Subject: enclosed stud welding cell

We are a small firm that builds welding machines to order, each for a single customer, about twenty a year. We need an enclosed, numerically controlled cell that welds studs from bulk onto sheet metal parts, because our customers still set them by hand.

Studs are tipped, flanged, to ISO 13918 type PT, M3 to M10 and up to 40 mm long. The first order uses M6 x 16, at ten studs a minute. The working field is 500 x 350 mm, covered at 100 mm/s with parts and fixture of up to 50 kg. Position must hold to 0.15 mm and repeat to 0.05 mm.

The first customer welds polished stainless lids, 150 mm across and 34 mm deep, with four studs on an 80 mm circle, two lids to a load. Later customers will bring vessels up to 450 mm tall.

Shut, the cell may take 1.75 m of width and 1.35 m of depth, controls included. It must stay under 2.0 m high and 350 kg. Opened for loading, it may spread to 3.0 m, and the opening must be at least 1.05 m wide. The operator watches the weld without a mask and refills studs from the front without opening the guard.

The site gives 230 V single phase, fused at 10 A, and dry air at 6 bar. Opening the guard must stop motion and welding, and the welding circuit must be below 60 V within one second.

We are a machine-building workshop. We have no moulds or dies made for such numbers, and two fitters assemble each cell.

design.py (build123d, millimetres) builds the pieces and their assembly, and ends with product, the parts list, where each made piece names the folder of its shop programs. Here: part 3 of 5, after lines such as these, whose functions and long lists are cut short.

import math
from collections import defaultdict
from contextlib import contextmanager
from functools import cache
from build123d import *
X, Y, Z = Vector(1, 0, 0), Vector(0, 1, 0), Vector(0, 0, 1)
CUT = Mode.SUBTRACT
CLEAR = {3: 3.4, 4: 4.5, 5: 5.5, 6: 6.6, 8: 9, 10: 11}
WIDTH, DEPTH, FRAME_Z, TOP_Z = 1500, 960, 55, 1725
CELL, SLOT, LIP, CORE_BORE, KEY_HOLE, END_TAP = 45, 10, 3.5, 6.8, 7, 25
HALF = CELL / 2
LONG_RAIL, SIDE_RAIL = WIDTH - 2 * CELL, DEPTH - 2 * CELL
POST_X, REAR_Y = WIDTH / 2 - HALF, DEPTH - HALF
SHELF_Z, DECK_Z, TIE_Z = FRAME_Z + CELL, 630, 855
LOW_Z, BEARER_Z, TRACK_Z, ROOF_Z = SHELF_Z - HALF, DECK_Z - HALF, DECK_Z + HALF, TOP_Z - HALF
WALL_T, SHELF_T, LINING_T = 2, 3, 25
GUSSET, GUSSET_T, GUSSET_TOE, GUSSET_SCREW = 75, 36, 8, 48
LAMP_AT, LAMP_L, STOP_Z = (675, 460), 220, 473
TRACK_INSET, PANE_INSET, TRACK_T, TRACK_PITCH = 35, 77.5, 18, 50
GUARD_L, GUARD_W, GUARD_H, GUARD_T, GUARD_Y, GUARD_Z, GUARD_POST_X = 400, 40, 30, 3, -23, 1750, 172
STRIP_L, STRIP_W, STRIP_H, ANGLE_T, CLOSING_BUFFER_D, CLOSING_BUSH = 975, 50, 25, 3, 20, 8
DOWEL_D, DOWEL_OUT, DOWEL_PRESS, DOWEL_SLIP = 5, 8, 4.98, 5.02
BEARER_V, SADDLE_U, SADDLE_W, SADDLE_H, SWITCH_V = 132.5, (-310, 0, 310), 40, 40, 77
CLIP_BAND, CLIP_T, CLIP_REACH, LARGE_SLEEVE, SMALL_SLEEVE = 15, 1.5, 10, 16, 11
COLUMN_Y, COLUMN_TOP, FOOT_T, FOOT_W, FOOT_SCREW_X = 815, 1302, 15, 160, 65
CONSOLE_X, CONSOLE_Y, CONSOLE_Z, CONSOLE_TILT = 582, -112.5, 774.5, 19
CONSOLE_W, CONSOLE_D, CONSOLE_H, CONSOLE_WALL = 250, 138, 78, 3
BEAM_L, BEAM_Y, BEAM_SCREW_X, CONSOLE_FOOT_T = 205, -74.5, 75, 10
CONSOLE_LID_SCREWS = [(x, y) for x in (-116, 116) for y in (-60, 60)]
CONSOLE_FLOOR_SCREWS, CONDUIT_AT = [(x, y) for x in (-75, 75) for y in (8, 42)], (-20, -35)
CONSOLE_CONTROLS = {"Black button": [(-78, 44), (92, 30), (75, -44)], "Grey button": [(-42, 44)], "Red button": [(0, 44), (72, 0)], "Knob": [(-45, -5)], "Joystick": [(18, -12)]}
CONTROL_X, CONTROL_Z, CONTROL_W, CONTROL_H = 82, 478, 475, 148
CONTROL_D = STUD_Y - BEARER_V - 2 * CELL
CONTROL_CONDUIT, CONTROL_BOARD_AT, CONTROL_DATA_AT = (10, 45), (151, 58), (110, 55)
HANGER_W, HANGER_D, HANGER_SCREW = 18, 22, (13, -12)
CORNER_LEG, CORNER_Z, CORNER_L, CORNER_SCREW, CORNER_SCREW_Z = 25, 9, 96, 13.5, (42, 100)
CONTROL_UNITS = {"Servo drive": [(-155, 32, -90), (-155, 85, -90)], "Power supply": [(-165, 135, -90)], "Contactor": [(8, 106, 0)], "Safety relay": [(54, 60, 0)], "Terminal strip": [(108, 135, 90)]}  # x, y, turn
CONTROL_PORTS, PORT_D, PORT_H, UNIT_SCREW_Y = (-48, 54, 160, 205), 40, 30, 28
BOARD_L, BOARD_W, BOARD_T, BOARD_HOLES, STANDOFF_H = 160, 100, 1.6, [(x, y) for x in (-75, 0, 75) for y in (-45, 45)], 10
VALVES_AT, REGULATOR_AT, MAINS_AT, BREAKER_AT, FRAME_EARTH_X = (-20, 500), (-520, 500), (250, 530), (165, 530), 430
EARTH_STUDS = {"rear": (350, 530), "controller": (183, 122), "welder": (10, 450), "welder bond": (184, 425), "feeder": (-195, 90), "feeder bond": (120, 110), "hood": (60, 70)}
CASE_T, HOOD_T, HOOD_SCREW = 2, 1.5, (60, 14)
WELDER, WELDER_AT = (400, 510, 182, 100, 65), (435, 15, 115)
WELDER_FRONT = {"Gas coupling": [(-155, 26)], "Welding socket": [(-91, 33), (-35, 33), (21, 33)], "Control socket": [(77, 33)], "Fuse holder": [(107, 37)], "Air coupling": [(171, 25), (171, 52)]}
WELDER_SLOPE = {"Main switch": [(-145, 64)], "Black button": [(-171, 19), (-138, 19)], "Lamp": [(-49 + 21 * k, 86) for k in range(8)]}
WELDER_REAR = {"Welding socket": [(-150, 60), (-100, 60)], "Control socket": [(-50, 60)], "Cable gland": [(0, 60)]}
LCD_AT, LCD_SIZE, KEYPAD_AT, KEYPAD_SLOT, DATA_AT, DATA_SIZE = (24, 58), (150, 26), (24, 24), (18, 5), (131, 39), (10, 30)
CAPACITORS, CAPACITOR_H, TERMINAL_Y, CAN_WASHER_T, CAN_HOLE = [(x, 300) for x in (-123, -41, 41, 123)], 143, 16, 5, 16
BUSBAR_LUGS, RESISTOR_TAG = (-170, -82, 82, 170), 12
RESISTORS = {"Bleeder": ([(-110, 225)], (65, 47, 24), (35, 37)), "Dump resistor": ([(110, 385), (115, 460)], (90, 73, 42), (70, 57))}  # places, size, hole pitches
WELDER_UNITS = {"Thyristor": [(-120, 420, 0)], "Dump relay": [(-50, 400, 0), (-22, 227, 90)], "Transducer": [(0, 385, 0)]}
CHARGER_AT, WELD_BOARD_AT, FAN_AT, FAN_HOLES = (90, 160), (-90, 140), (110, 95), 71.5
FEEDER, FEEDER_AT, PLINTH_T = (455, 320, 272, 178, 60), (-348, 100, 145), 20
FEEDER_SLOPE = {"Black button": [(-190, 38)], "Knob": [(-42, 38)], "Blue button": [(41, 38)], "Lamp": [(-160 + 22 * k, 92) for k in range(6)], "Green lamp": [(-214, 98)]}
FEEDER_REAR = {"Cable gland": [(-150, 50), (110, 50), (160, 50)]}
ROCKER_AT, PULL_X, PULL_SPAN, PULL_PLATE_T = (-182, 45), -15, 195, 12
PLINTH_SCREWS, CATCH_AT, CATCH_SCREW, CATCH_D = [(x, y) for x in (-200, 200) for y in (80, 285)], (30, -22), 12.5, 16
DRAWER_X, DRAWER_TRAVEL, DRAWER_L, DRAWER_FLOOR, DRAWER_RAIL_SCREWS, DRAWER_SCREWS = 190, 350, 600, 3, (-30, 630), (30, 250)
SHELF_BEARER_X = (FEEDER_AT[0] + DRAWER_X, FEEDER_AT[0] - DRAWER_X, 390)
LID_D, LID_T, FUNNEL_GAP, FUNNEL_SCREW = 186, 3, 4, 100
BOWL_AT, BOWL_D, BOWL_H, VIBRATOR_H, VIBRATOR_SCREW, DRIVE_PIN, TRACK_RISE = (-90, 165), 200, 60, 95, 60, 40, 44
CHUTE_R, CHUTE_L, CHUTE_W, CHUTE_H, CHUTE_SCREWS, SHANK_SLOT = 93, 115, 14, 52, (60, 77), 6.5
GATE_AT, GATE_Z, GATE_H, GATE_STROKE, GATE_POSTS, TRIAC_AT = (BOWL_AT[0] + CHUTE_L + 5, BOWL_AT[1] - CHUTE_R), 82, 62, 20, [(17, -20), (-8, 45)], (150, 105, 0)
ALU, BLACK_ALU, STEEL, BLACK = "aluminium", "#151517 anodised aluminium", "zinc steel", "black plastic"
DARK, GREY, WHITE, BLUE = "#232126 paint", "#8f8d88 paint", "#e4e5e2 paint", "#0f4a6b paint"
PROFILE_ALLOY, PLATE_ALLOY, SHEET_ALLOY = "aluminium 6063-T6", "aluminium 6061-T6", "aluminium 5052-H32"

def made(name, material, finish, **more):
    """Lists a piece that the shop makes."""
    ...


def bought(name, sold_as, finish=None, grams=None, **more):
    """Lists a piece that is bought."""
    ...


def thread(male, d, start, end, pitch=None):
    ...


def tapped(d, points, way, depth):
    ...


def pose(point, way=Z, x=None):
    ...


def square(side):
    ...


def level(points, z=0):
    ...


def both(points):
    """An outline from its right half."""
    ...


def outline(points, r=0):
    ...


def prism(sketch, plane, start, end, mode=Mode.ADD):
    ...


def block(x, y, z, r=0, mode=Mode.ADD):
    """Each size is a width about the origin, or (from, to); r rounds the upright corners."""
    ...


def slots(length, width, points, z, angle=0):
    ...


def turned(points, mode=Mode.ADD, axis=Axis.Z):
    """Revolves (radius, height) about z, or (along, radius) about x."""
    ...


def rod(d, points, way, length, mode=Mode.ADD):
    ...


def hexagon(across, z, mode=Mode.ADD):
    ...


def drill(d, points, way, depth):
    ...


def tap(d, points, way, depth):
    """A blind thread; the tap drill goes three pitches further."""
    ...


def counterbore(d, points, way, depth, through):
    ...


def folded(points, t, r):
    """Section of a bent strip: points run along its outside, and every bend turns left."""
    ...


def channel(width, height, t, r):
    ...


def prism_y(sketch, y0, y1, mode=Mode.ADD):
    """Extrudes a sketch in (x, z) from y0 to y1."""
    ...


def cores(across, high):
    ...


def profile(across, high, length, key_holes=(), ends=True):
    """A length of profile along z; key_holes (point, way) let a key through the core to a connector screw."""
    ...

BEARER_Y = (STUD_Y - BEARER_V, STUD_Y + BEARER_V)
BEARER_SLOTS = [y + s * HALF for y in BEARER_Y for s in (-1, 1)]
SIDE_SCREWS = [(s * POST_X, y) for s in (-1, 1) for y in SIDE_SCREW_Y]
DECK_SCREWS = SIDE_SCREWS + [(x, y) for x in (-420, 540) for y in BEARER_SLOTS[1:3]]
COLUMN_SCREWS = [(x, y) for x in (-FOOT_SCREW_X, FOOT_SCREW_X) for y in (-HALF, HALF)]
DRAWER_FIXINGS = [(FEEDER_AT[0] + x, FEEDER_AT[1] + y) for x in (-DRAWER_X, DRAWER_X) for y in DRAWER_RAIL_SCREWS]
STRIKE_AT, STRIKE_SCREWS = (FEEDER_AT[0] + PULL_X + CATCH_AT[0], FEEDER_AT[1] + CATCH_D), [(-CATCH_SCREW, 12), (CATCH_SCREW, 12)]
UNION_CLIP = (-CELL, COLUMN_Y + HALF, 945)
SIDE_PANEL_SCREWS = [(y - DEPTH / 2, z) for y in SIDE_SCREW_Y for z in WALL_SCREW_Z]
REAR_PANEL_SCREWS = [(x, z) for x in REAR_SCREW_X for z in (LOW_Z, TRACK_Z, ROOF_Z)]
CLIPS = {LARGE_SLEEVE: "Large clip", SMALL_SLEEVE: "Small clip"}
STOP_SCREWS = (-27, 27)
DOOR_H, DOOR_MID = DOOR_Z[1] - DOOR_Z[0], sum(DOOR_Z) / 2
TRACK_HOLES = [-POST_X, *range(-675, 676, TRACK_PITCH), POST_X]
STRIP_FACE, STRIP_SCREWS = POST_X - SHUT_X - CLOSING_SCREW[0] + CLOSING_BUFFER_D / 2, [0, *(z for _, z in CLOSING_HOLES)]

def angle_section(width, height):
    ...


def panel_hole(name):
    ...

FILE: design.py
@cache
def make_grommet(length, width, t=CASE_T):
    with BuildPart() as part:
        for more, z, mode in ((3, (-1.5, 0), Mode.ADD), (0, (0, t), Mode.ADD), (3, (t, t + 1.5), Mode.ADD), (-4, (-1.5, t + 1.5), CUT)):
            with BuildSketch() as sketch:
                SlotOverall(length + more, width + more) if length > width else Circle((width + more) / 2)
            prism(sketch.sketch, Plane.XY, *z, mode)
    return part.part


EARTH_LUG_END = (18, 0, 2)
bought("Earth lug", "toothed ring lug M5 for a 2.5 mm2 earth wire", "brass", 1)
bought("Frame lug", "toothed ring lug M6 for a 2.5 mm2 earth wire", "brass", 1)


@cache
def make_earth_lug(d):
    with BuildPart() as part:
        block((-d, 10), 2 * d, (0, 0.8), 4)
        rod(4, [EARTH_LUG_END], -X, 10)
        drill(d + 0.3, [(0, 0, 0)], Z, 0.8)
    return part.part


@bought("Switch plate", "yellow legend plate 60 x 60 for a 22 mm switch", "#dfa418 plastic", 8)
def make_switch_plate():
    with BuildPart() as part:
        block(60, 60, (0, 2), 3)
        drill(22.3, [(0, 0, 0)], Z, 2)
    return part.part


@cache
def make_snap_in(length, width, front, depth):
    """A unit that snaps into a panel's cut-out of length x width."""
    with BuildPart() as part:
        block(length + 4, width + 4, (0, front), 1)
        block(length - 0.2, width - 0.2, (-depth, 0))
        prism_y(outline(both([(length / 2 - 0.1, -CASE_T - 4), (length / 2 + 0.5, -CASE_T)])), -width / 4, width / 4)
    return part.part


ROCKER_SIZE = (22, 30)
bought("Text display", "snap-in LCD module 2 x 24, 5 V, I2C", "#56683a plastic", 60)
bought("Data socket", "snap-in D-sub socket, 9 pins", "#35618f plastic", 10)
bought("Rocker switch", "snap-in rocker switch 230 V 10 A, green", "#0c6b4a plastic", 12)


@bought("Keypad", "self-adhesive membrane keypad, 8 keys, with a tail of 6 leads", "#a9abad plastic", 8)
def make_keypad():
    with BuildPart() as part:
        block(156, 18, (0, 1), 2)
        for k in range(8):
            block((19 * k - 73.5, 19 * k - 59.5), 12, (1, 1.6))
    return part.part


def cut_panel(frame, parts, t):
    for name, points in parts.items():
        drill(panel_hole(name), [(frame * Pos(*p)).position for p in points], -Plane(frame).z_dir, t)


def cut_window(frame, at, size):
    prism(Pos(*at) * outline([(a * size[0] / 2, b * size[1] / 2) for a, b in ((-1, -1), (1, -1), (1, 1), (-1, 1))]), Plane(frame), -CASE_T, 0, CUT)


# Console
CONSOLE = Pos(CONSOLE_X, CONSOLE_Y, CONSOLE_Z) * Rot(CONSOLE_TILT, 0, 0)
KEY_SWITCH = pose((-CONSOLE_W / 2, 5, 42), -X)
BEAM_Z = DECK_Z - CELL
CONSOLE_FOOT_SCREWS = [(-BEAM_SCREW_X, BEAM_Y), (BEAM_SCREW_X, BEAM_Y), (-BEAM_SCREW_X, HALF), (30, HALF)]  # the last stands clear of the corner gusset


@made("Console beam", PROFILE_ALLOY, ALU)
def make_console_beam():
    return profile(1, 4, BEAM_L, ends=False)


@bought("Beam cap", "cover cap 45 x 180 with barbed pegs", "#7d7f80 plastic", 20)
def make_beam_cap():
    with BuildPart() as part:
        block(CELL, 4 * CELL, (0, 2), 3)
        rod(CORE_BORE + 0.08, level(cores(1, 4)), -Z, 10)
    return part.part


@made("Console foot", SHEET_ALLOY, ALU)
def make_console_foot():
    with BuildPart() as part:
        block(BEAM_L, (BEAM_Y - HALF, CELL - 3), (0, CONSOLE_FOOT_T), 3)
        block((LONG_RAIL / 2 - GUSSET - 2 - CONSOLE_X, BEAM_L), (HALF - GUSSET_T / 2 - 2, CELL), (0, CONSOLE_FOOT_T), mode=CUT)  # room for the corner gusset
        drill(CLEAR[6], level(CONSOLE_FOOT_SCREWS), Z, CONSOLE_FOOT_T)
    return part.part


BRACKET_T, BRACKET_SCREW_Z = 5, BEAM_Z + 3.5 * CELL


@made("Console bracket", "mild steel S235", GREY)
def make_console_bracket():
    tilt, back = math.radians(CONSOLE_TILT), BEAM_Y + HALF + BRACKET_T - CONSOLE_Y
    with BuildPart() as part:
        prism(folded([(back, BRACKET_SCREW_Z - CONSOLE_Z - 15), (back, back * math.tan(tilt)), (-5 * math.cos(tilt), -5 * math.sin(tilt))], BRACKET_T, BRACKET_T), Plane.YZ, -90, 90)
        drill(CLEAR[6], [(x, back, BRACKET_SCREW_Z - CONSOLE_Z) for x in (-BEAM_SCREW_X, BEAM_SCREW_X)], -Y, BRACKET_T)
        drill(5, [(x, y * math.cos(tilt), y * math.sin(tilt)) for x, y in CONSOLE_FLOOR_SCREWS], Vector(0, math.sin(tilt), -math.cos(tilt)), BRACKET_T)
    return part.part


@made("Console case", "PA12", "#8d9091 paint")
def make_console_case():
    with BuildPart() as part:
        block(CONSOLE_W, CONSOLE_D, (0, CONSOLE_H), 8)
        fillet(part.edges().group_by(Axis.Z)[0], 3)
        block(CONSOLE_W - 2 * CONSOLE_WALL, CONSOLE_D - 2 * CONSOLE_WALL, (4, CONSOLE_H), 5, CUT)
        rod(14, level(CONSOLE_LID_SCREWS, 4), Z, CONSOLE_H - 4)
        drill(5, level(CONSOLE_LID_SCREWS, CONSOLE_H), -Z, 10)
        drill(CLEAR[5], level(CONSOLE_FLOOR_SCREWS), Z, 4)
        drill(panel_hole("Conduit fitting"), [(*CONDUIT_AT, 0)], Z, 4)
        cut_panel(KEY_SWITCH, {"Key switch": [(0, 0)]}, CONSOLE_WALL)
    return part.part


@made("Console lid", SHEET_ALLOY, "#cfd0ce paint")
def make_console_lid():
    with BuildPart() as part:
        block(CONSOLE_W, CONSOLE_D, (0, 2), 8)
        drill(CLEAR[4], level(CONSOLE_LID_SCREWS), Z, 2)
        cut_panel(Pos(0, 0, 2), CONSOLE_CONTROLS, 2)
    return part.part


# Controller
CONTROL_SIDE_PORT, CONTROL_SIDE = (CONTROL_W / 2, 45, 80), pose((CONTROL_W / 2, 0, 0), X, Y)
HANGER_X = CONTROL_W / 2 - CASE_T - HANGER_W / 2
CORNER_FIXINGS = [fixing for s in (-1, 1) for z in CORNER_SCREW_Z for fixing in (((s * (CONTROL_W / 2 - CASE_T - CORNER_SCREW), 0, z), -Y), ((s * CONTROL_W / 2, CASE_T + CORNER_SCREW, z), X * s))]
TRAY_SCREWS = [(y, BEARER_Z - CONTROL_Z + HANGER_SCREW[1]) for y in (HANGER_SCREW[0], CONTROL_D - HANGER_SCREW[0])]


@made("Hanger", PLATE_ALLOY, ALU)
def make_hanger():
    with BuildPart() as part:
        block(HANGER_W, (0, HANGER_D), (-18, 10))
        counterbore(6, [(0, HANGER_D, 0)], -Y, HANGER_D - 10, HANGER_D)
        drill(5, [(-HANGER_W / 2, *HANGER_SCREW)], X, HANGER_W)
    return part.part


@made("Corner angle", PROFILE_ALLOY, BLACK_ALU)
def make_corner_angle():
    """It ties the tray's front wall to a side wall, and shuts the corner."""
    with BuildPart() as part:
        prism(angle_section(CORNER_LEG, CORNER_LEG), Plane.XY, 0, CORNER_L)
        drill(4, [(CORNER_SCREW, 0, z - CORNER_Z) for z in CORNER_SCREW_Z], Y, ANGLE_T)
        drill(4, [(0, CORNER_SCREW, z - CORNER_Z) for z in CORNER_SCREW_Z], X, ANGLE_T)
    return part.part


def unit_place(x, y, turn):
    return Pos(x, y, CASE_T) * Rot(0, 0, turn)


def unit_screws(spots):
    return [tuple((unit_place(*spot) * Pos(0, dy)).position)[:2] for spot in spots for dy in (-UNIT_SCREW_Y, UNIT_SCREW_Y)]


def board_holes(at):
    return [(at[0] + x, at[1] + y) for x, y in BOARD_HOLES]


@made("Controller case", SHEET_ALLOY, "#161516 paint")
def make_controller_case():
    """A tray that the deck and its rails close; it comes down on four screws in its sides."""
    with BuildPart() as part:
        prism(Pos(CONTROL_D / 2, 0) * channel(CONTROL_D, DECK_Z - CELL - CONTROL_Z - 1, CASE_T, CASE_T), Plane.YZ, 5 - CONTROL_W / 2, CONTROL_W / 2 - 5)
        prism_y(channel(CONTROL_W, CONTROL_H, CASE_T, CASE_T), 5, CONTROL_D - 5)
        drill(CLEAR[5], [(-CONTROL_W / 2, y, z) for y, z in TRAY_SCREWS], X, CONTROL_W)
        drill(CLEAR[4], level([p for points in CONTROL_UNITS.values() for p in unit_screws(points)]), Z, CASE_T)
        drill(4.2, level(board_holes(CONTROL_BOARD_AT)), Z, CASE_T)
        drill(CLEAR[5], [(*EARTH_STUDS["controller"], 0)], Z, CASE_T)
        drill(panel_hole("Conduit fitting"), [(*CONTROL_CONDUIT, 0)], Z, CASE_T)
        drill(PORT_D, [(x, CONTROL_D, PORT_H) for x in CONTROL_PORTS], -Y, CASE_T)
        for point, way in CORNER_FIXINGS:
            drill(CLEAR[4], [point], -way, CASE_T)
        cut_window(CONTROL_SIDE, CONTROL_DATA_AT, DATA_SIZE)
        drill(16, [CONTROL_SIDE_PORT], -X, CASE_T)
        drill(8, [(-CONTROL_W / 2, y, z) for y in range(40, 150, 16) for z in (40, 60, 80)], X, CASE_T)
    return part.part


SOCKET_L, STRIP_Y = 8, 12
UNIT_SIZES = {"Servo drive": (45, 150, 108), "Power supply": (40, 125, 105), "Safety relay": (22.5, 100, 110), "Contactor": (62, 80, 85), "Terminal strip": (30, 70, 45),
              "Feeder control": (70, 80, 60), "Thyristor": (60, 110, 55), "Dump relay": (45, 70, 60), "Transducer": (25, 70, 50)}


def unit(name, fins=0, socket=False):
    """A cased electrical unit with its terminals on top, and perhaps a socket behind; screwed on from below."""
    width, depth, height = UNIT_SIZES[name]
    with BuildPart() as part:
        block(width, depth, (0, height - 10), 2)
        block(width - 8, (STRIP_Y - depth / 2 - 8, STRIP_Y - depth / 2 + 8), (height - 10, height), 1)
        if socket:
            block(22, (depth / 2, depth / 2 + SOCKET_L), (PORT_H - 14, PORT_H + 10), 1)
        for k in range(fins):
            block((width / 2 - 10, width / 2), depth, (10 + 10 * k, 16 + 10 * k), mode=CUT)
        drill(4, level(unit_screws([(0, 0, 0)])), Z, 9)
    return part.part


UNIT_THREADS = tapped(4, level(unit_screws([(0, 0, 0)])), Z, 9)


@bought("Servo drive", "servo drive 230 V 200 W, 1.6 A rated, 4.8 A peak, with safe torque off", "#303236 plastic", 800, threads=UNIT_THREADS)
def make_servo_drive():
    return unit("Servo drive", 8, socket=True)


@bought("Power supply", "power supply 230 V to 24 V 5 A, 7.5 A boost, fused", ALU, 600, threads=UNIT_THREADS)
def make_power_supply():
    return unit("Power supply", socket=True)


@bought("Safety relay", "two-channel safety relay 24 V with manual reset, contacts 6 A", "#e2c21b plastic", 200, threads=UNIT_THREADS)
def make_safety_relay():
    return unit("Safety relay")


@bought("Contactor", "contactor 24 V coil, 230 V 16 A", "#8a8d90 plastic", 380, threads=UNIT_THREADS)
def make_contactor():
    return unit("Contactor")


@bought("Terminal strip", "distribution terminal block 230 V 16 A, five ways each for live, neutral and earth", "#8a8d90 plastic", 90, threads=UNIT_THREADS)
def make_terminal_strip():
    return unit("Terminal strip")


@bought("Feeder control", "phase-angle control for a vibratory drive, 230 V 2 A, fused, with 24 V lamp outputs", ALU, 350, threads=UNIT_THREADS)
def make_feeder_control():
    return unit("Feeder control", 3, socket=True)


@bought("Thyristor", "thyristor and freewheel diode module 800 V, 19 kA surge, with isolated 24 V trigger unit", "#d8d4c8 plastic", 1500, threads=UNIT_THREADS)
def make_thyristor():
    return unit("Thyristor")


@bought("Dump relay", "DC relay 250 V 50 A, normally closed, coil 24 V 4 W", "#303236 plastic", 300, threads=UNIT_THREADS)
def make_dump_relay():
    return unit("Dump relay")


@bought("Transducer", "isolating voltage transducer, 0-250 V DC to 0-5 V, 2.5 kV, supply 24 V", "#3b6e9c plastic", 90, threads=UNIT_THREADS)
def make_transducer():
    return unit("Transducer")


def bare_board():
    with BuildPart() as part:
        block(BOARD_L, BOARD_W, (0, BOARD_T))
        drill(3.2, level(BOARD_HOLES), Z, BOARD_T)
    return part.part


@made("Control board", "FR4", "green plastic")
def make_control_board():
    return bare_board()


@made("Firing board", "FR4", "green plastic")
def make_firing_board():
    return bare_board()


# Cases of welder and feeder, from the middle of the front lower edge
def faces_of(case):
    """Frames on the outside of the upright front, the slope and the back."""
    _, depth, height, knee, setback = case
    return pose((0, 0, 0), -Y), pose((0, 0, knee), Vector(0, knee - height + 3.5, setback).normalized()), pose((0, depth, 0), Y, -X)


def hood_screws(case):
    return [(y, HOOD_SCREW[1]) for y in (HOOD_SCREW[0], case[1] - HOOD_SCREW[0])]


def hood_earth(case):
    return Vector(case[0] / 2, case[1] - EARTH_STUDS["hood"][0], EARTH_STUDS["hood"][1])


CLINCH_HOLE = 5.4
bought("Clinch nut", "CLINCH M4")


@cache
def make_clinch_nut():
    with BuildPart() as part:
        turned([(2, -0.9), (CLINCH_HOLE / 2, -0.9), (CLINCH_HOLE / 2, 0), (3.95, 0), (3.95, 2), (2, 2)])
    return part.part


def chassis(case):
    width, depth, height, knee, setback = case
    half = width / 2 - HOOD_T
    with BuildPart() as part:
        prism(folded([(setback, height - 3.5), (0, knee), (0, 0), (depth, 0), (depth, height - 3.5)], CASE_T, CASE_T), Plane.YZ, 0.2 - half, half - 0.2)
        for side in ((-half, 7 - half), (half - 7, half)):
            block(side, (37, depth - 37), (0, CASE_T), mode=CUT)
        prism_y(channel(2 * half, 24, CASE_T, CASE_T), 40, depth - 40)
        drill(CLINCH_HOLE, [(-half, y, z) for y, z in hood_screws(case)], X, 2 * half)
    return part.part


def hood(case):
    width, depth, height, knee, setback = case
    with BuildPart() as part:
        prism_y(folded([(width / 2, 0), (width / 2, height), (-width / 2, height), (-width / 2, 0)], HOOD_T, HOOD_T), 0, depth)
        prism(outline([(0, knee), (setback, height - 3.5), (setback, height), (0, height)]), Plane.YZ, -width / 2, width / 2, CUT)
        drill(CLEAR[4], [(-width / 2, y, z) for y, z in hood_screws(case)], X, width)
        drill(CLEAR[5], [hood_earth(case)], -X, HOOD_T)
    return part.part


def resistor_holes(name, x=0, y=0):
    along, aside = RESISTORS[name][2]
    return [(x + a * along, y + b * aside) for a, b in square(1)]


RESISTOR_SCREWS = {name: [hole for at in spots for hole in resistor_holes(name, *at)] for name, (spots, _, _) in RESISTORS.items()}


@made("Welder chassis", "steel DC01", WHITE)
def make_welder_chassis():
    front, slope, back = faces_of(WELDER)
    with BuildPart() as part:
        add(chassis(WELDER))
        for frame, parts in ((front, WELDER_FRONT), (slope, WELDER_SLOPE), (back, WELDER_REAR)):
            cut_panel(frame, parts, CASE_T)
        cut_window(slope, LCD_AT, LCD_SIZE)
        cut_window(front, DATA_AT, DATA_SIZE)
        cut_window(slope, KEYPAD_AT, KEYPAD_SLOT)
        drill(CLEAR[8], [(*CHARGER_AT, 0)], Z, CASE_T)
        drill(CAN_HOLE + 0.2, level(CAPACITORS), Z, CASE_T)
        for holes in (*map(unit_screws, WELDER_UNITS.values()), *RESISTOR_SCREWS.values()):
            drill(CLEAR[4], level(holes), Z, CASE_T)
        drill(4.2, level(board_holes(WELD_BOARD_AT)), Z, CASE_T)
        drill(CLEAR[5], level([EARTH_STUDS["welder"], EARTH_STUDS["welder bond"]]), Z, CASE_T)
        drill(CLEAR[4], [(back * Pos(FAN_AT[0] + x, FAN_AT[1] + y)).position for x, y in square(FAN_HOLES)], -Y, CASE_T)
        drill(8, [(back * Pos(FAN_AT[0] + 12 * i, FAN_AT[1] + 12 * j)).position for i in range(-2, 3) for j in range(-2, 3)], -Y, CASE_T)
        drill(8, [(x, y, 0) for x in range(-60, 61, 15) for y in (50, 65)], Z, CASE_T)  # air inlet
    return part.part


@made("Welder hood", SHEET_ALLOY, BLUE)
def make_welder_hood():
    return hood(WELDER)


CAN_Z, CAPACITOR_TERMINALS = CASE_T + CAN_WASHER_T, [(0, y, CAPACITOR_H + 5) for y in (-TERMINAL_Y, TERMINAL_Y)]


@bought("Capacitor", "electrolytic capacitor 22000 uF 200 V, 76 x 143, screw terminals, stud M12 x 16", "#1f3f8f plastic", 900, threads=[thread(True, 12, (0, 0, 0), (0, 0, -16)), *tapped(5, CAPACITOR_TERMINALS, -Z, 10)])
def make_capacitor():
    with BuildPart() as part:
        turned([(0, -16), (6, -16), (6, 0), (38, 0), (38, CAPACITOR_H - 2), (36, CAPACITOR_H), (0, CAPACITOR_H)])
        rod(13, CAPACITOR_TERMINALS, -Z, 5)
        drill(5, CAPACITOR_TERMINALS, -Z, 10)
    return part.part


bought("Can washer", f"insulating washer for a capacitor can, 12.2 x 60 x {CAN_WASHER_T}, polyamide", "#d9d4c0 plastic", 15)


@bought("Can nut", "insulating shoulder nut M12 for a capacitor can, polyamide", "#d9d4c0 plastic", 4, threads=tapped(12, [(0, 0, 0)], Z, 10))
def make_can_nut():
    with BuildPart() as part:
        hexagon(22, (0, 10))
        rod(CAN_HOLE, [(0, 0, 0)], -Z, CASE_T - 0.2)
        drill(12, [(0, 0, -CASE_T)], Z, CASE_T + 10)
    return part.part


@made("Busbar", "copper", "copper")
def make_busbar():
    with BuildPart() as part:
        block(2 * BUSBAR_LUGS[-1] + 20, 20, (0, 3), 2)
        drill(CLEAR[5], [(x, 0, 0) for x, _ in CAPACITORS], Z, 3)
        drill(CLEAR[6], [(x, 0, 0) for x in BUSBAR_LUGS], Z, 3)
    return part.part


bought("Bleeder", "wirewound resistor 1 kOhm 100 W, insulated from its aluminium case", "#c9a23c aluminium", 115)
bought("Dump resistor", "wirewound resistor 4.7 Ohm 200 W, 2 kJ pulse, insulated from its aluminium case", "#c9a23c aluminium", 475)


@cache
def make_resistor(name):
    length, width, height = RESISTORS[name][1]
    with BuildPart() as part:
        block(length, width, (0, 3))
        block(length, RESISTORS[name][2][1] - 10, (3, height))
        for d, out in ((12, 4), (3, RESISTOR_TAG)):
            rod(d, [(-length / 2 - out, 0, height / 2 + 1)], X, length + 2 * out)
        drill(4.4, level(resistor_holes(name)), Z, 3)
    return part.part


@bought("Charger", "potted capacitor charger 230 V to 50-200 V 4 A, with toroidal transformer, 24 V enable input and thermal fuse", BLACK, 6500, threads=tapped(8, [(0, 0, 0)], Z, 16))
def make_charger():
    with BuildPart() as part:
        rod(160, [(0, 0, 0)], Z, 75)
        fillet(part.edges().group_by(Axis.Z)[-1], 12)
        drill(8, [(0, 0, 0)], Z, 16)
    return part.part


@bought("Fan", "fan 80 x 25, 24 V 2 W", BLACK, 80, threads=tapped(4, level(square(FAN_HOLES)), Z, 25))
def make_fan():
    with BuildPart() as part:
        block(80, 80, (0, 25), 4)
        drill(76, [(0, 0, 0)], Z, 25)
        rod(34, [(0, 0, 2)], Z, 21)
        with Locations((0, 0, 14)), PolarLocations(26, 7):
            Box(20, 14, 1.5, rotation=(35, 0, 0))
        block(78, 4, (2, 5))
        block(4, 78, (2, 5))
        drill(4, level(square(FAN_HOLES)), Z, 25)
    return part.part


@cache
def make_rubber_foot(d, height):
    with BuildPart() as part:
        turned([(0, 0), (0, -height), (0.42 * d, -height), (d / 2, 0)])
    return part.part


WELDER_FOOT, DRAWER_H = WELDER_AT[2] - SHELF_Z - SHELF_T, FEEDER_AT[2] - PLINTH_T - SHELF_Z - SHELF_T
bought("Welder foot", f"FOOT 30x{WELDER_FOOT}")
VIBRATOR_SCREWS = [(BOWL_AT[0] + x, BOWL_AT[1]) for x in (-VIBRATOR_SCREW, VIBRATOR_SCREW)]
GATE_SCREWS = [(GATE_AT[0] + x, GATE_AT[1] + y) for x, y in GATE_POSTS]
HOSE_PORT = (GATE_AT[0], GATE_AT[1] + GATE_STROKE + 5, FEEDER[2] - HOOD_T)
FUNNEL_SCREWS = [tuple(at.position)[:2] for at in PolarLocations(FUNNEL_SCREW, 4, 45)]
FUNNEL_H = FEEDER[2] - HOOD_T - CASE_T - VIBRATOR_H - BOWL_H - FUNNEL_GAP
RUNNER_SCREWS = [(x, y) for x in (-DRAWER_X, DRAWER_X) for y in DRAWER_SCREWS]
CATCH_SCREWS = [(CATCH_AT[0] + x, CATCH_AT[1]) for x in (-CATCH_SCREW, CATCH_SCREW)]
PULL_SCREWS = (-PULL_SPAN / 2, PULL_SPAN / 2)


@made("Feeder plinth", PLATE_ALLOY, "#b7b3ab aluminium")
def make_feeder_plinth():
    with BuildPart() as part:
        block(FEEDER[0], (0, FEEDER[1]), (-PLINTH_T, 0), 2)
        tap(6, level(PLINTH_SCREWS), -Z, 12)
        drill(14, level(VIBRATOR_SCREWS + GATE_SCREWS + unit_screws([TRIAC_AT])), -Z, PLINTH_T)
        tap(6, [(PULL_X + x, 0, -PLINTH_T / 2) for x in PULL_SCREWS], Y, 16)
        counterbore(5, level(RUNNER_SCREWS), -Z, PLINTH_T / 2, PLINTH_T)
    return part.part


DRAWER_SLIDE, DRAWER_TAB = f"heavy-duty ball drawer slide for flat mounting, {DRAWER_TRAVEL} stroke, 60 kg a pair", 10


@bought("Drawer rail", DRAWER_SLIDE, BLACK_ALU, 800)
def make_drawer_rail():
    ends = (DRAWER_RAIL_SCREWS[0] - 15, DRAWER_RAIL_SCREWS[1] + 25)
    with BuildPart() as part:
        prism_y(outline(both([(22.5, 0), (22.5, 19), (13.5, 19), (13.5, 16), (18.5, 16), (18.5, 7), (13.5, 7), (13.5, DRAWER_FLOOR)])), *ends)
        for y in (DRAWER_L - DRAWER_TAB - DRAWER_TRAVEL - 6, DRAWER_L):  # its stops
            block(20, (y, y + 6), (DRAWER_FLOOR, 6.5))
        drill(CLEAR[6], [(0, y, 0) for y in DRAWER_RAIL_SCREWS], Z, DRAWER_FLOOR)
    return part.part


@bought("Drawer runner", DRAWER_SLIDE, BLACK_ALU, 750, threads=tapped(5, [(0, y, DRAWER_H) for y in DRAWER_SCREWS], -Z, 12))
def make_drawer_runner():
    with BuildPart() as part:
        prism_y(outline(both([(18.45, 7.03), (18.45, 15.95), (13, 15.95), (13, DRAWER_H)])), 0, DRAWER_L)
        block(16, (DRAWER_L - DRAWER_TAB, DRAWER_L), (DRAWER_FLOOR + 0.5, 8))
        drill(5, [(0, y, DRAWER_H) for y in DRAWER_SCREWS], -Z, 12)
    return part.part


@bought("Drawer catch", "magnetic catch 40 N", BLACK, 20, threads=tapped(4, [(x, 0, 0) for x in (-CATCH_SCREW, CATCH_SCREW)], -Z, 10))
def make_drawer_catch():
    with BuildPart() as part:
        block(36, 14, (-CATCH_D, 0), 1)
        drill(4, [(x, 0, 0) for x in (-CATCH_SCREW, CATCH_SCREW)], -Z, 10)
    return part.part


@bought("Catch strike", "angled strike plate for a magnetic catch, 36 x 20 x 17", STEEL, 18)
def make_catch_strike():
    with BuildPart() as part:
        prism(folded([(0, 17), (0, 0), (20, 0)], 2, 1), Plane.YZ, -18, 18)
        drill(CLEAR[4], level(STRIKE_SCREWS), Z, 2)
    return part.part


@made("Feeder chassis", "steel DC01", WHITE)
def make_feeder_chassis():
    front, slope, back = faces_of(FEEDER)
    with BuildPart() as part:
        add(chassis(FEEDER))
        cut_panel(slope, FEEDER_SLOPE, CASE_T)
        cut_panel(back, FEEDER_REAR, CASE_T)
        cut_window(front, ROCKER_AT, ROCKER_SIZE)
        drill(CLEAR[5], [(x, FEEDER[1], z) for x, z in (EARTH_STUDS["feeder"], EARTH_STUDS["feeder bond"])], -Y, CASE_T)
        drill(CLEAR[6], level(PLINTH_SCREWS + VIBRATOR_SCREWS + GATE_SCREWS), Z, CASE_T)
        drill(CLEAR[4], level(unit_screws([TRIAC_AT])), Z, CASE_T)
    return part.part


@made("Feeder hood", SHEET_ALLOY, BLUE)
def make_feeder_hood():
    with BuildPart() as part:
        add(hood(FEEDER))
        drill(LID_D + 1, [(*BOWL_AT, FEEDER[2])], -Z, HOOD_T)  # the filling hole
        drill(CLEAR[4], [(BOWL_AT[0] + x, BOWL_AT[1] + y, FEEDER[2]) for x, y in FUNNEL_SCREWS], -Z, HOOD_T)
        drill(20, [HOSE_PORT], Z, HOOD_T)
    return part.part


@made("Filler funnel", "PA12", "#d8d8d4 plastic")
def make_filler_funnel():
    """It leads from the lid into the bowl, and keeps studs and fingers from the mains parts beside it."""
    r, ledge = LID_D / 2, HOOD_T - LID_T
    with BuildPart() as part:
        turned([(r - 3, -FUNNEL_H), (r - 0.5, -FUNNEL_H), (r - 0.5, -12), (r + 3, -8), (r + 3, 0), (r + 0.5, 0), (r + 0.5, ledge), (r - 3, ledge)])
        rod(12, level(FUNNEL_SCREWS), -Z, 10)
        drill(5, level(FUNNEL_SCREWS), -Z, 8)
    return part.part


@made("Feeder lid", "acrylic", "#12405c plastic")
def make_feeder_lid():
    """It lies flush in the hood, and is lifted by its finger hole."""
    with BuildPart() as part:
        rod(LID_D, [(0, 0, 0)], Z, LID_T)
        drill(22, [(0, 0, 0)], Z, LID_T)
    return part.part


@made("Pull plate", SHEET_ALLOY, "#17608c paint")
def make_pull_plate():
    with BuildPart() as part:
        block(PULL_SPAN + 40, (-29, 31), (0, PULL_PLATE_T), 6)
        drill(9, [(x, 0, 0) for x in PULL_SCREWS], Z, PULL_PLATE_T)
        drill(CLEAR[4], level(CATCH_SCREWS), Z, PULL_PLATE_T)
    return part.part


@bought("Pull handle", "bow handle 195, polyamide", "#2a2b2e plastic", 110)
def make_pull_handle():
    x = PULL_SPAN / 2
    with BuildPart() as part:
        prism_y(outline(both([(0, 28), (x - 24, 28), (x - 15, 20), (x - 15, 0), (x + 15, 0), (x + 15, 26), (x - 4, 42), (0, 42)])[1:-1]), -15, 15)
        fillet(part.edges().filter_by(Axis.Y).group_by(Axis.Z)[-1], 12)
        counterbore(6, [(s, 0, 42) for s in PULL_SCREWS], -Z, 32, 42)
    return part.part


@bought("Vibrator", "vibratory bowl drive 230 V 60 VA, with two drive pins", "#3a5f7a paint", 6000, threads=[*tapped(6, [(x, 0, 0) for x in (-VIBRATOR_SCREW, VIBRATOR_SCREW)], Z, 12), *tapped(8, [(0, 0, VIBRATOR_H)], -Z, 16)])
def make_vibrator():
    with BuildPart() as part:
        turned([(0, 0), (85, 0), (85, 30), (78, 32), (78, VIBRATOR_H - 14), (70, VIBRATOR_H - 12), (70, VIBRATOR_H), (0, VIBRATOR_H)])
        drill(6, [(x, 0, 0) for x in (-VIBRATOR_SCREW, VIBRATOR_SCREW)], Z, 12)
        rod(6, [(x, 0, VIBRATOR_H) for x in (-DRIVE_PIN, DRIVE_PIN)], Z, 4)
        drill(8, [(0, 0, VIBRATOR_H)], -Z, 16)
    return part.part


CHUTE_Z, TRACK_START, TRACK_TURN, LEDGE_W, LEDGE_ARC, WIPER_AT, WIPER_GAP = TRACK_RISE - 0.5 - CHUTE_H, 35, 325, 6.5, 45, -70, 9
TRACK_PITCH_Z = (TRACK_RISE - 4) * 360 / TRACK_TURN
DRIVE_HOLE, DRIVE_SLOT_L, DRIVE_HOLE_DEPTH = 6.2, 7.2, 4.5
bought("Bowl washer", "washer DIN 440 M8, 9 x 28 x 3", STEEL, 13)


@made("Feeder bowl", "PA12", "#d8d8d4 plastic")
def make_feeder_bowl():
    """The studs climb the track. The wiper sweeps off those that stand or ride on others, and those that lie crosswise tip off the narrow ledge.
    The track ends at the chute, which leaves along y through an open gate and shakes with the bowl."""
    r, seat_x = BOWL_D / 2, (CHUTE_R - CHUTE_W / 2 - 0.2, CHUTE_R + CHUTE_W / 2 + 0.2)
    wall, (inner, outer) = r - 3, (seat_x[0] - 3, seat_x[1] + 3)
    wiper_z = TRACK_RISE + TRACK_PITCH_Z * WIPER_AT / 360 + WIPER_GAP
    with BuildPart() as part:
        rod(BOWL_D, [(0, 0, 0)], Z, BOWL_H)
        block((inner, outer), (-3, 85), (CHUTE_Z - 6, BOWL_H))
        turned([(0, 8), (15, 8), (wall, 4), (wall, BOWL_H), (0, BOWL_H)], CUT)
        block((inner, outer), (-3, 85), (0, TRACK_RISE - 4))
        prism_y(outline([(inner, 0), (outer, 0), (outer, 24), (inner, 12)]), -52, 0)  # it leads the studs on the floor past the chute
        with BuildLine() as track:
            Helix(TRACK_PITCH_Z, TRACK_RISE - 4, r - 8, center=(0, 0, 2.5))
        with BuildSketch(Plane.XZ):
            with Locations((r - 8, 2.5)):
                Rectangle(13, 3)
        add(Rot(0, 0, TRACK_START) * sweep(path=track.line, is_frenet=True, mode=Mode.PRIVATE))
        revolve(Rot(0, 0, -LEDGE_ARC) * (Plane.XZ * outline([(80, 30), (wall - LEDGE_W, 30), (wall - LEDGE_W, BOWL_H), (80, BOWL_H)])), Axis.Z, LEDGE_ARC + 1, mode=CUT)
        prism(Rot(0, 0, WIPER_AT) * outline([(wall, -18), (wall, -14), (r - 15, 2), (r - 15, -2)]), Plane.XY, wiper_z, BOWL_H)
        block(seat_x, (0.2, 85), (CHUTE_Z, CHUTE_Z + CHUTE_H + 0.3), mode=CUT)
        block((seat_x[0], wall), (0.2, 85), (CHUTE_Z, BOWL_H), mode=CUT)
        drill(CLEAR[4], [(CHUTE_R, y, CHUTE_Z) for y in CHUTE_SCREWS], -Z, 6)
        drill(CLEAR[8], [(0, 0, 0)], Z, 8)
        drill(DRIVE_HOLE, [(0, DRIVE_PIN, 0)], Z, DRIVE_HOLE_DEPTH)
        slots(DRIVE_SLOT_L, DRIVE_HOLE, [(0, -DRIVE_PIN)], (0, DRIVE_HOLE_DEPTH), 90)  # the pin by the chute locates the bowl; the far one only keeps it from turning
    return part.part


@made("Feed chute", PLATE_ALLOY, ALU)
def make_feed_chute():
    """Each stud's shank swings down into the slot, so that all hang by their flanges."""
    with BuildPart() as part:
        block(CHUTE_W, (0.5, CHUTE_L + 0.5), (0, CHUTE_H))
        block(SHANK_SLOT, (0, CHUTE_L + 1), (8, CHUTE_H), mode=CUT)
        drill(4, [(0, y, 0) for y in CHUTE_SCREWS], Z, 8)
    return part.part


# Escapement, about the stud that waits in it. The slider takes that stud to the outlet, and shuts the chute behind it;
# air from below blows it up into the hose, flange first, and so it reaches the chuck flange down.
GATE_X, GATE_Y, GATE_FLOOR, GATE_LID_T = (-14, 23), (-30, 58), 12, 8
GATE_NOSE_L, GATE_NOSE_PITCH, GATE_TAP = 12, 1.25, 16  # ISO 6432, bore 10: nose M12 x 1.25; the rod, drawn in, ends 28 from the block
SLIDER_X, SLIDER_Y, SLIDER_PLAY, FLANGE_ROOM, POCKET_D = (-3.9, 12.1), (-27, 18), 0.05, 4.5, 8.4  # a flange of 7.7 passes the block's wall by 0.35
MOUTH_W, MOUTH_LEAD, CHANNEL_R, CHANNEL_END = CHUTE_W + 3, (2.5, 8), 6.5, SLIDER_Y[1] + GATE_STROKE + 7
GATE_ROD_AT = (sum(SLIDER_X) / 2, GATE_Y[1], (GATE_FLOOR + GATE_H) / 2)
GATE_LID_SCREWS = [(x, y) for x in (-9, 18) for y in (-20, 38)]

@made("Escapement block", PLATE_ALLOY, ALU)
def make_escapement_block():
    with BuildPart() as part:
        block(GATE_X, GATE_Y, (0, GATE_H), 2)
        block((SLIDER_X[0] - SLIDER_PLAY, SLIDER_X[1] + SLIDER_PLAY), (GATE_Y[0] - 10, CHANNEL_END), (GATE_FLOOR, GATE_H), CHANNEL_R, CUT)
        block((GATE_X[0] - 10, 2), MOUTH_W, (0, GATE_H), MOUTH_W / 2 - 0.25, CUT)
        corner, (lead, deep) = Vector(SLIDER_X[0] - SLIDER_PLAY, MOUTH_W / 2 - 1), MOUTH_LEAD  # it eases the flange into its pocket
        prism(outline([corner, corner + Y * lead, corner - X * lead]), Plane.XY, GATE_H - deep, GATE_H, CUT)
        drill(12, [GATE_ROD_AT], -Y, GATE_TAP)
        drill(5, [(0, GATE_STROKE, 0)], Z, GATE_FLOOR)
        tap(4, level(GATE_LID_SCREWS, GATE_H), -Z, 10)
        tap(6, level(GATE_POSTS), Z, 11)
    return part.part


@made("Escapement lid", PLATE_ALLOY, ALU, threads=[thread(False, 12, (0, GATE_STROKE, 0), (0, GATE_STROKE, GATE_LID_T), 1)])
def make_escapement_lid():
    with BuildPart() as part:
        block(GATE_X, GATE_Y, (0, GATE_LID_T), 2)
        drill(12, [(0, GATE_STROKE, 0)], Z, GATE_LID_T)
        drill(CLEAR[4], level(GATE_LID_SCREWS), Z, GATE_LID_T)
    return part.part


@bought("Hose fitting", "push-in fitting M12x1 for 10 mm tube, bore 8", "brass", 18, threads=[thread(True, 12, (0, 0, 0), (0, 0, -7.5), 1)])
def make_hose_fitting():
    with BuildPart() as part:
        hexagon(17, (0, 6))
        turned([(0, -7.5), (6, -7.5), (6, 0), (8, 0), (8, 20), (0, 20)])
        turned([(0, -7.5), (4.6, -7.5), (4, -5), (4, 4), (5, 4), (5, 20), (0, 20)], CUT)
    return part.part


@made("Escapement slider", "brass C360", "brass")
def make_escapement_slider():
    top = GATE_H - SLIDER_PLAY
    with BuildPart() as part:
        block(SLIDER_X, SLIDER_Y, (GATE_FLOOR, top))
        block((SLIDER_X[0], SHANK_SLOT / 2), SHANK_SLOT, (GATE_FLOOR, top), mode=CUT)
        slots(20 + POCKET_D, POCKET_D, [(-9.3, 0)], (top - FLANGE_ROOM, top))
        tap(4, [(GATE_ROD_AT[0], SLIDER_Y[1], GATE_ROD_AT[2])], -Y, 9)
    return part.part


@bought("Spacer bolt", f"spacer bolt M6 x {GATE_Z - CASE_T}, male and female", STEEL, 50, threads=[*tapped(6, [(0, 0, 0)], Z, 14), thread(True, 6, (0, 0, GATE_Z - CASE_T), (0, 0, GATE_Z - CASE_T + 9))])
def make_spacer_bolt():
    with BuildPart() as part:
        hexagon(10, (0, GATE_Z - CASE_T))
        rod(6, [(0, 0, GATE_Z - CASE_T)], Z, 9)
        drill(6, [(0, 0, 0)], Z, 14)
    return part.part


GATE_CYLINDER = "double-acting air cylinder ISO 6432, 10 x 20, 6 bar"
GATE_ROD = GATE_Y[1] - SLIDER_Y[1]


@bought("Escapement cylinder", GATE_CYLINDER, "stainless steel", 45, threads=[thread(True, 12, (0, 0, 0), (0, 0, -GATE_NOSE_L), GATE_NOSE_PITCH)])
def make_escapement_cylinder():
    with BuildPart() as part:
        turned([(2.03, -GATE_NOSE_L), (6, -GATE_NOSE_L), (6, 0), (8, 0), (8, 60), (0, 60), (0, 18 + GATE_STROKE), (5, 18 + GATE_STROKE), (5, 12), (2.03, 12)])
    return part.part


@bought("Escapement rod", GATE_CYLINDER, "steel", 8, threads=[thread(True, 4, (0, 0, 4 - GATE_ROD), (0, 0, -GATE_ROD - 8))])
def make_escapement_rod():
    with BuildPart() as part:
        turned([(0, -GATE_ROD - 8), (2, -GATE_ROD - 8), (2, 12), (4.97, 12), (4.97, 18), (0, 18)])
    return part.part


# Standard fasteners
SCREW_KINDS = {"Cap": "ISO4762", "Button": "ISO7380", "Countersunk": "ISO10642", "Set": "ISO4026"}
NUT_SIZES = {4: (7, 3.2), 5: (8, 4.7), 6: (10, 5.2), 8: (13, 6.8), 10: (16, 8.4), 12: (18, 10.8)}
bought("Dowel", "ISO2338 5x16")
bought("Guide pin", "ISO2338 4x32")
TIE_ROD_L = 440
bought("Tie rod", f"ROD M10x{TIE_ROD_L}")
bought("Standoff", f"STANDOFF M3x{STANDOFF_H}")
bought("Insert", "INSERT M4x6")


@cache
def make_screw(kind, d, length):
    r, cap = d / 2, {3: 5.5, 4: 7, 5: 8.5, 6: 10, 8: 13}[d] / 2
    button = {3: 5.7, 4: 7.6, 5: 9.5, 6: 10.5, 8: 14}[d] / 2
    head, key = {"Cap": ([(r, 0), (cap, 0), (cap, 0.9 * d), (0.9 * cap, d), (0, d)], 0.8 * d),
                 "Button": ([(r, 0), (button, 0), (button, 0.1 * d), (0.8 * button, 0.35 * d), (0.45 * button, 0.55 * d), (0, 0.55 * d)], 0.62 * d),
                 "Countersunk": ([(r, -0.62 * d), (1.12 * d, 0), (0, 0)], 0.62 * d),
                 "Set": ([(r, 0), (0, 0)], 0.5 * d)}[kind]
    with BuildPart() as part:
        turned([(0, -length), (r - 0.4, -length), (r, 0.4 - length), *head])
        with BuildSketch(Plane.XY.offset(head[-1][1])):
            RegularPolygon(key / 2, 6, major_radius=False)
        extrude(amount=-0.4 * d, mode=CUT)
    return part.part


@cache
def make_insert():
    with BuildPart() as part:
        turned([(2, 0), (2.5, 0), (2.5, -6), (2, -6)])
    return part.part


@cache
def make_tie_rod():
    with BuildPart() as part:
        rod(10, [(0, 0, 0)], -Z, TIE_ROD_L)
    return part.part


@cache
def make_nut(d):
    with BuildPart() as part:
        hexagon(NUT_SIZES[d][0], (0, NUT_SIZES[d][1]))
        drill(d, [(0, 0, 0)], Z, NUT_SIZES[d][1])
    return part.part


# Building it: every copy with its place, its body and its step
places, bodies, joins, order, groups, earth_lugs = defaultdict(list), defaultdict(list, frame=[]), [], [], [], {}
now = {"site": Location(), "body": "frame", "steps": order}


@contextmanager
def within(site=Location(), body=None, steps=None):
    before = dict(now)
    now.update(site=now["site"] * site, body=body or now["body"], steps=now["steps"] if steps is None else steps)
    yield
    now.update(before)


def listed(vector):
    return [round(v, 4) + 0.0 for v in vector]


def heading(way):
    return Plane(now["site"] * pose((0, 0, 0), way)).z_dir


@contextmanager
def group(name, way, travel, site=Location(), body=None):
    """What is built aside first, and then comes from way."""
    steps, name = [], f"{name} {len(groups) + 1}"
    groups.append(name)
    with within(site, body, steps):
        yield
    now["steps"] += [{"group": name, "steps": steps}, {"put": ["@" + name], "from": listed(heading(way)), "travel": travel}]


def put(piece, *spots, way=Z, travel=60, body=None, join=None, along=False):
    """Copies of a piece, as one step; along: in the step before, as a part of the same unit. join: (copy, how)."""
    names = []
    for spot in spots or [Location()]:
        places[piece].append(now["site"] * (spot if isinstance(spot, Location) else Pos(*spot)))
        names.append(f"{piece}-{len(places[piece])}")
    bodies[body or now["body"]] += names
    joins.extend([name, *join] for name in names if join)
    if along:
        now["steps"][-1]["put"] += names
    else:
        now["steps"].append({"put": list(names), **({"from": listed(heading(way)), "travel": travel} if now["steps"] else {})})
    return names[0] if len(names) == 1 else names


def route(moves):
    """Gives the last step a way of several moves, from its place outward."""
    now["steps"][-1] = {"put": now["steps"][-1]["put"], "path": [listed(heading(move) * move.length) for move in moves]}


def screws(kind, d, length, points, way, body=None, sunk=0, washers=False):
    """Screws whose heads look toward way, sunk so deep."""
    if washers:
        bought(f"Washer M{d}", f"ISO7089 M{d}")
        put(f"Washer M{d}", *[pose(p, -way) for p in points], way=way, travel=30)
    name = f"{kind} screw M{d}x{length}"
    bought(name, f"{SCREW_KINDS[kind]} M{d}x{length}", None if kind in ("Cap", "Set") else STEEL)
    return put(name, *[pose(p, way) for p in points], way=way, travel=length + 2 * d + sunk, body=body)


def nuts(d, points, way, travel=30):
    bought(f"Nut M{d}", f"ISO4032 M{d}")
    return put(f"Nut M{d}", *[pose(p, way) for p in points], way=way, travel=travel)


def lifted(fixings, gap):
    return [Vector(point) + way * gap for point, way in fixings]


TRACK_SCREW_X = [x for x in TRACK_HOLES[1:-1] if x % (2 * TRACK_PITCH) == 25]
GUSSET_Z, INNER_X = DECK_Z - CELL, LONG_RAIL / 2
FIXINGS = {  # where a screw meets a slot of the frame: (point on the profile's face, outward)
    "shelf": [((x, y, SHELF_Z), Z) for x, y in SIDE_SCREWS],
    "deck": [((x, y, DECK_Z), Z) for x, y in DECK_SCREWS],
    "roof": [((x, y, TOP_Z - CELL), -Z) for x, y in SIDE_SCREWS],
    "rear": [((x, DEPTH, z), Y) for x, z in REAR_PANEL_SCREWS],
    "saddles": [((u, y, DECK_Z - 2 * CELL), -Z) for u in SADDLE_U for y in BEARER_SLOTS],
    "drawer": [((x, y, SHELF_Z), Z) for x, y in DRAWER_FIXINGS],
    "strips": [((s * POST_X, 0, DOOR_MID + z), -Y) for s in (-1, 1) for z in STRIP_SCREWS],
    "union": [(UNION_CLIP, -X)],
    "column": [((x, COLUMN_Y + y, DECK_Z), Z) for x, y in COLUMN_SCREWS],
    "brace": [((x, COLUMN_Y + CELL, TIE_Z + HALF), Y) for x in (-HALF, HALF)],
    "tie": [((x, DEPTH - CELL, TIE_Z + HALF), -Y) for x in (-FOOT_SCREW_X, FOOT_SCREW_X)],
    "tracks": [((x, 0, z), -Y) for x in TRACK_SCREW_X for z in (TRACK_Z, ROOF_Z)],
    "buffers": [((x, 0, z), -Y) for x in (TRACK_HOLES[0], TRACK_HOLES[-1]) for z in (TRACK_Z, ROOF_Z)],
    "guard": [((s * GUARD_POST_X, HALF, TOP_Z), Z) for s in (-1, 1)],
    "stop": [((POST_X, 0, STOP_Z + z), -Y) for z in STOP_SCREWS],
    "gusset tops": [((s * (INNER_X - GUSSET_SCREW), HALF, GUSSET_Z), -Z) for s in (-1, 1)],
    "control front": [((CONTROL_X + s * HANGER_X, CELL, BEARER_Z), Y) for s in (-1, 1)],
    "control rear": [((CONTROL_X + s * HANGER_X, CELL + CONTROL_D, BEARER_Z), -Y) for s in (-1, 1)],
    "earth": [((FRAME_EARTH_X, DEPTH - CELL, BEARER_Z), -Y)],
    "beam foot": [((CONSOLE_X + x, y, BEAM_Z), -Z) for x, y in CONSOLE_FOOT_SCREWS if y < 0],
    "console": [((CONSOLE_X + x, y, BEAM_Z), -Z) for x, y in CONSOLE_FOOT_SCREWS if y > 0],
    "bracket": [((CONSOLE_X + x, BEAM_Y + HALF, BRACKET_SCREW_Z), Y) for x in (-BEAM_SCREW_X, BEAM_SCREW_X)],
    **{("wall", s): [((s * WIDTH / 2, DEPTH / 2 + y, z), X * s) for y, z in SIDE_PANEL_SCREWS] for s in (-1, 1)},
    **{("gusset", s): [((s * INNER_X, HALF, GUSSET_Z - GUSSET_SCREW), X * -s)] for s in (-1, 1)},
}


def fix(what, kind, length, gap, sunk=0):
    """The M6 screws of one entry of FIXINGS, through so much of a piece."""
    screws(kind, 6, length, lifted(FIXINGS[what], gap), FIXINGS[what][0][1], sunk=sunk)


def slide_nuts(place, cells, length):
    """Slides into a profile every slot nut that it is to carry."""
    plane, spots = Plane(place), []
    for point, way in (fixing for fixings in FIXINGS.values() for fixing in fixings):
        inside = plane.to_local_coords(Vector(point) - way)
        if abs(inside.X) < cells[0] * HALF and abs(inside.Y) < cells[1] * HALF and 0 < inside.Z < length:
            spots.append(pose(point, way, plane.z_dir))
    if spots:
        put("Slot nut", *spots, way=plane.z_dir, travel=length)


def rail(piece, place, cells, length):
    """A rail with its slot nuts, and a connector screw in each core, whose head slides into the next profile's slot."""
    put(piece, place, way=Z, travel=100)
    slide_nuts(place, cells, length)
    for z, way in ((-LIP, -1), (length + LIP, 1)):
        out = Plane(place).z_dir * way
        put("Connector screw", *[pose((place * Pos(x, y, z)).position, out) for x, y in cores(*cells)], way=out, travel=40)


def across(piece, y, z, cells=(1, 1), side=Y):
    rail(piece, pose((-INNER_X, y, z), X, side), cells, LONG_RAIL)


def lengthwise(piece, x, z, cells=(1, 1)):
    rail(piece, pose((x, CELL, z), Y), cells, SIDE_RAIL)


def clip(d, place, t=None):
    """A cable clip with its screw; on a sheet of thickness t it takes a nut."""
    with within(place):
        put(CLIPS[d], travel=20)
        screws("Button", 6, 12 if t else 10, [(0, 0, CLIP_T)], Z)
        if t:
            nuts(6, [(0, 0, -t)], -Z, 15)


def dowels(part, holes):
    """Pressed into a part at (point, way in), to half of their length."""
    for way in dict.fromkeys(tuple(way) for _, way in holes):
        put("Dowel", *[pose(Vector(point) - w * DOWEL_OUT, w) for point, w in holes if tuple(w) == way], way=-Vector(way), travel=20, join=(part, "press"))


def build_frame():
    corners = [(x, y) for x in (-POST_X, POST_X) for y in (HALF, REAR_Y)]
    posts = put("Post", *level(corners, FRAME_Z))
    with group("shelf grid", Z, TOP_Z):
        for y in (HALF, REAR_Y):
            with group("shelf rail", Z, 100):
                across("Shelf rail", y, LOW_Z)
        for x in SHELF_BEARER_X:
            with group("shelf bearer", X * math.copysign(1, x), WIDTH / 2):
                lengthwise("Side rail", x, LOW_Z)
    for s in (-1, 1):
        with group("low side rail", Z, TOP_Z):
            lengthwise("Side rail", s * POST_X, LOW_Z)
    with group("feet", -Z, 60):
        put("Levelling foot", *level(corners))
        nuts(12, level(corners, FRAME_Z - NUT_SIZES[12][1]), Z, 45)
    shelf = put("Shelf", (0, 0, SHELF_Z), travel=TOP_Z)
    fix("shelf", "Button", 12, SHELF_T)
    for x in (-POST_X, POST_X):
        slide_nuts(Pos(x, HALF, FRAME_Z), (1, 1), TOP_Z - FRAME_Z)
    with group("deck grid", Z, TOP_Z):
        for s in (-1, 1):
            with group("deck side rail", Z, 100):
                lengthwise("Deck side rail", s * POST_X, DECK_Z - CELL, (1, 2))
        for y in reversed(BEARER_Y):
            with group("bearer", -Y, DEPTH):
                across("Bearer", y, DECK_Z - CELL, (2, 2))
        with group("column bearer", Y, DEPTH):
            across("Deck rail", COLUMN_Y, BEARER_Z, (1, 2), Z)
    for y, z in ((HALF, DECK_Z), (REAR_Y, DECK_Z), (REAR_Y, TIE_Z)):
        with group("deck rail", Z, TOP_Z):
            across("Deck rail", y, z, (1, 2))
    for s in (-1, 1):
        put("Gusset", pose((s * INNER_X, HALF, GUSSET_Z), Y * -s, X * -s), way=-Y)
        fix(("gusset", s), "Cap", 20, 10, GUSSET)
    fix("gusset tops", "Cap", 20, 10, GUSSET)
    put("Frame lug", pose(*FIXINGS["earth"][0], -Z), way=-Y, travel=20)
    fix("earth", "Button", 10, 0.8)
    return posts, shelf
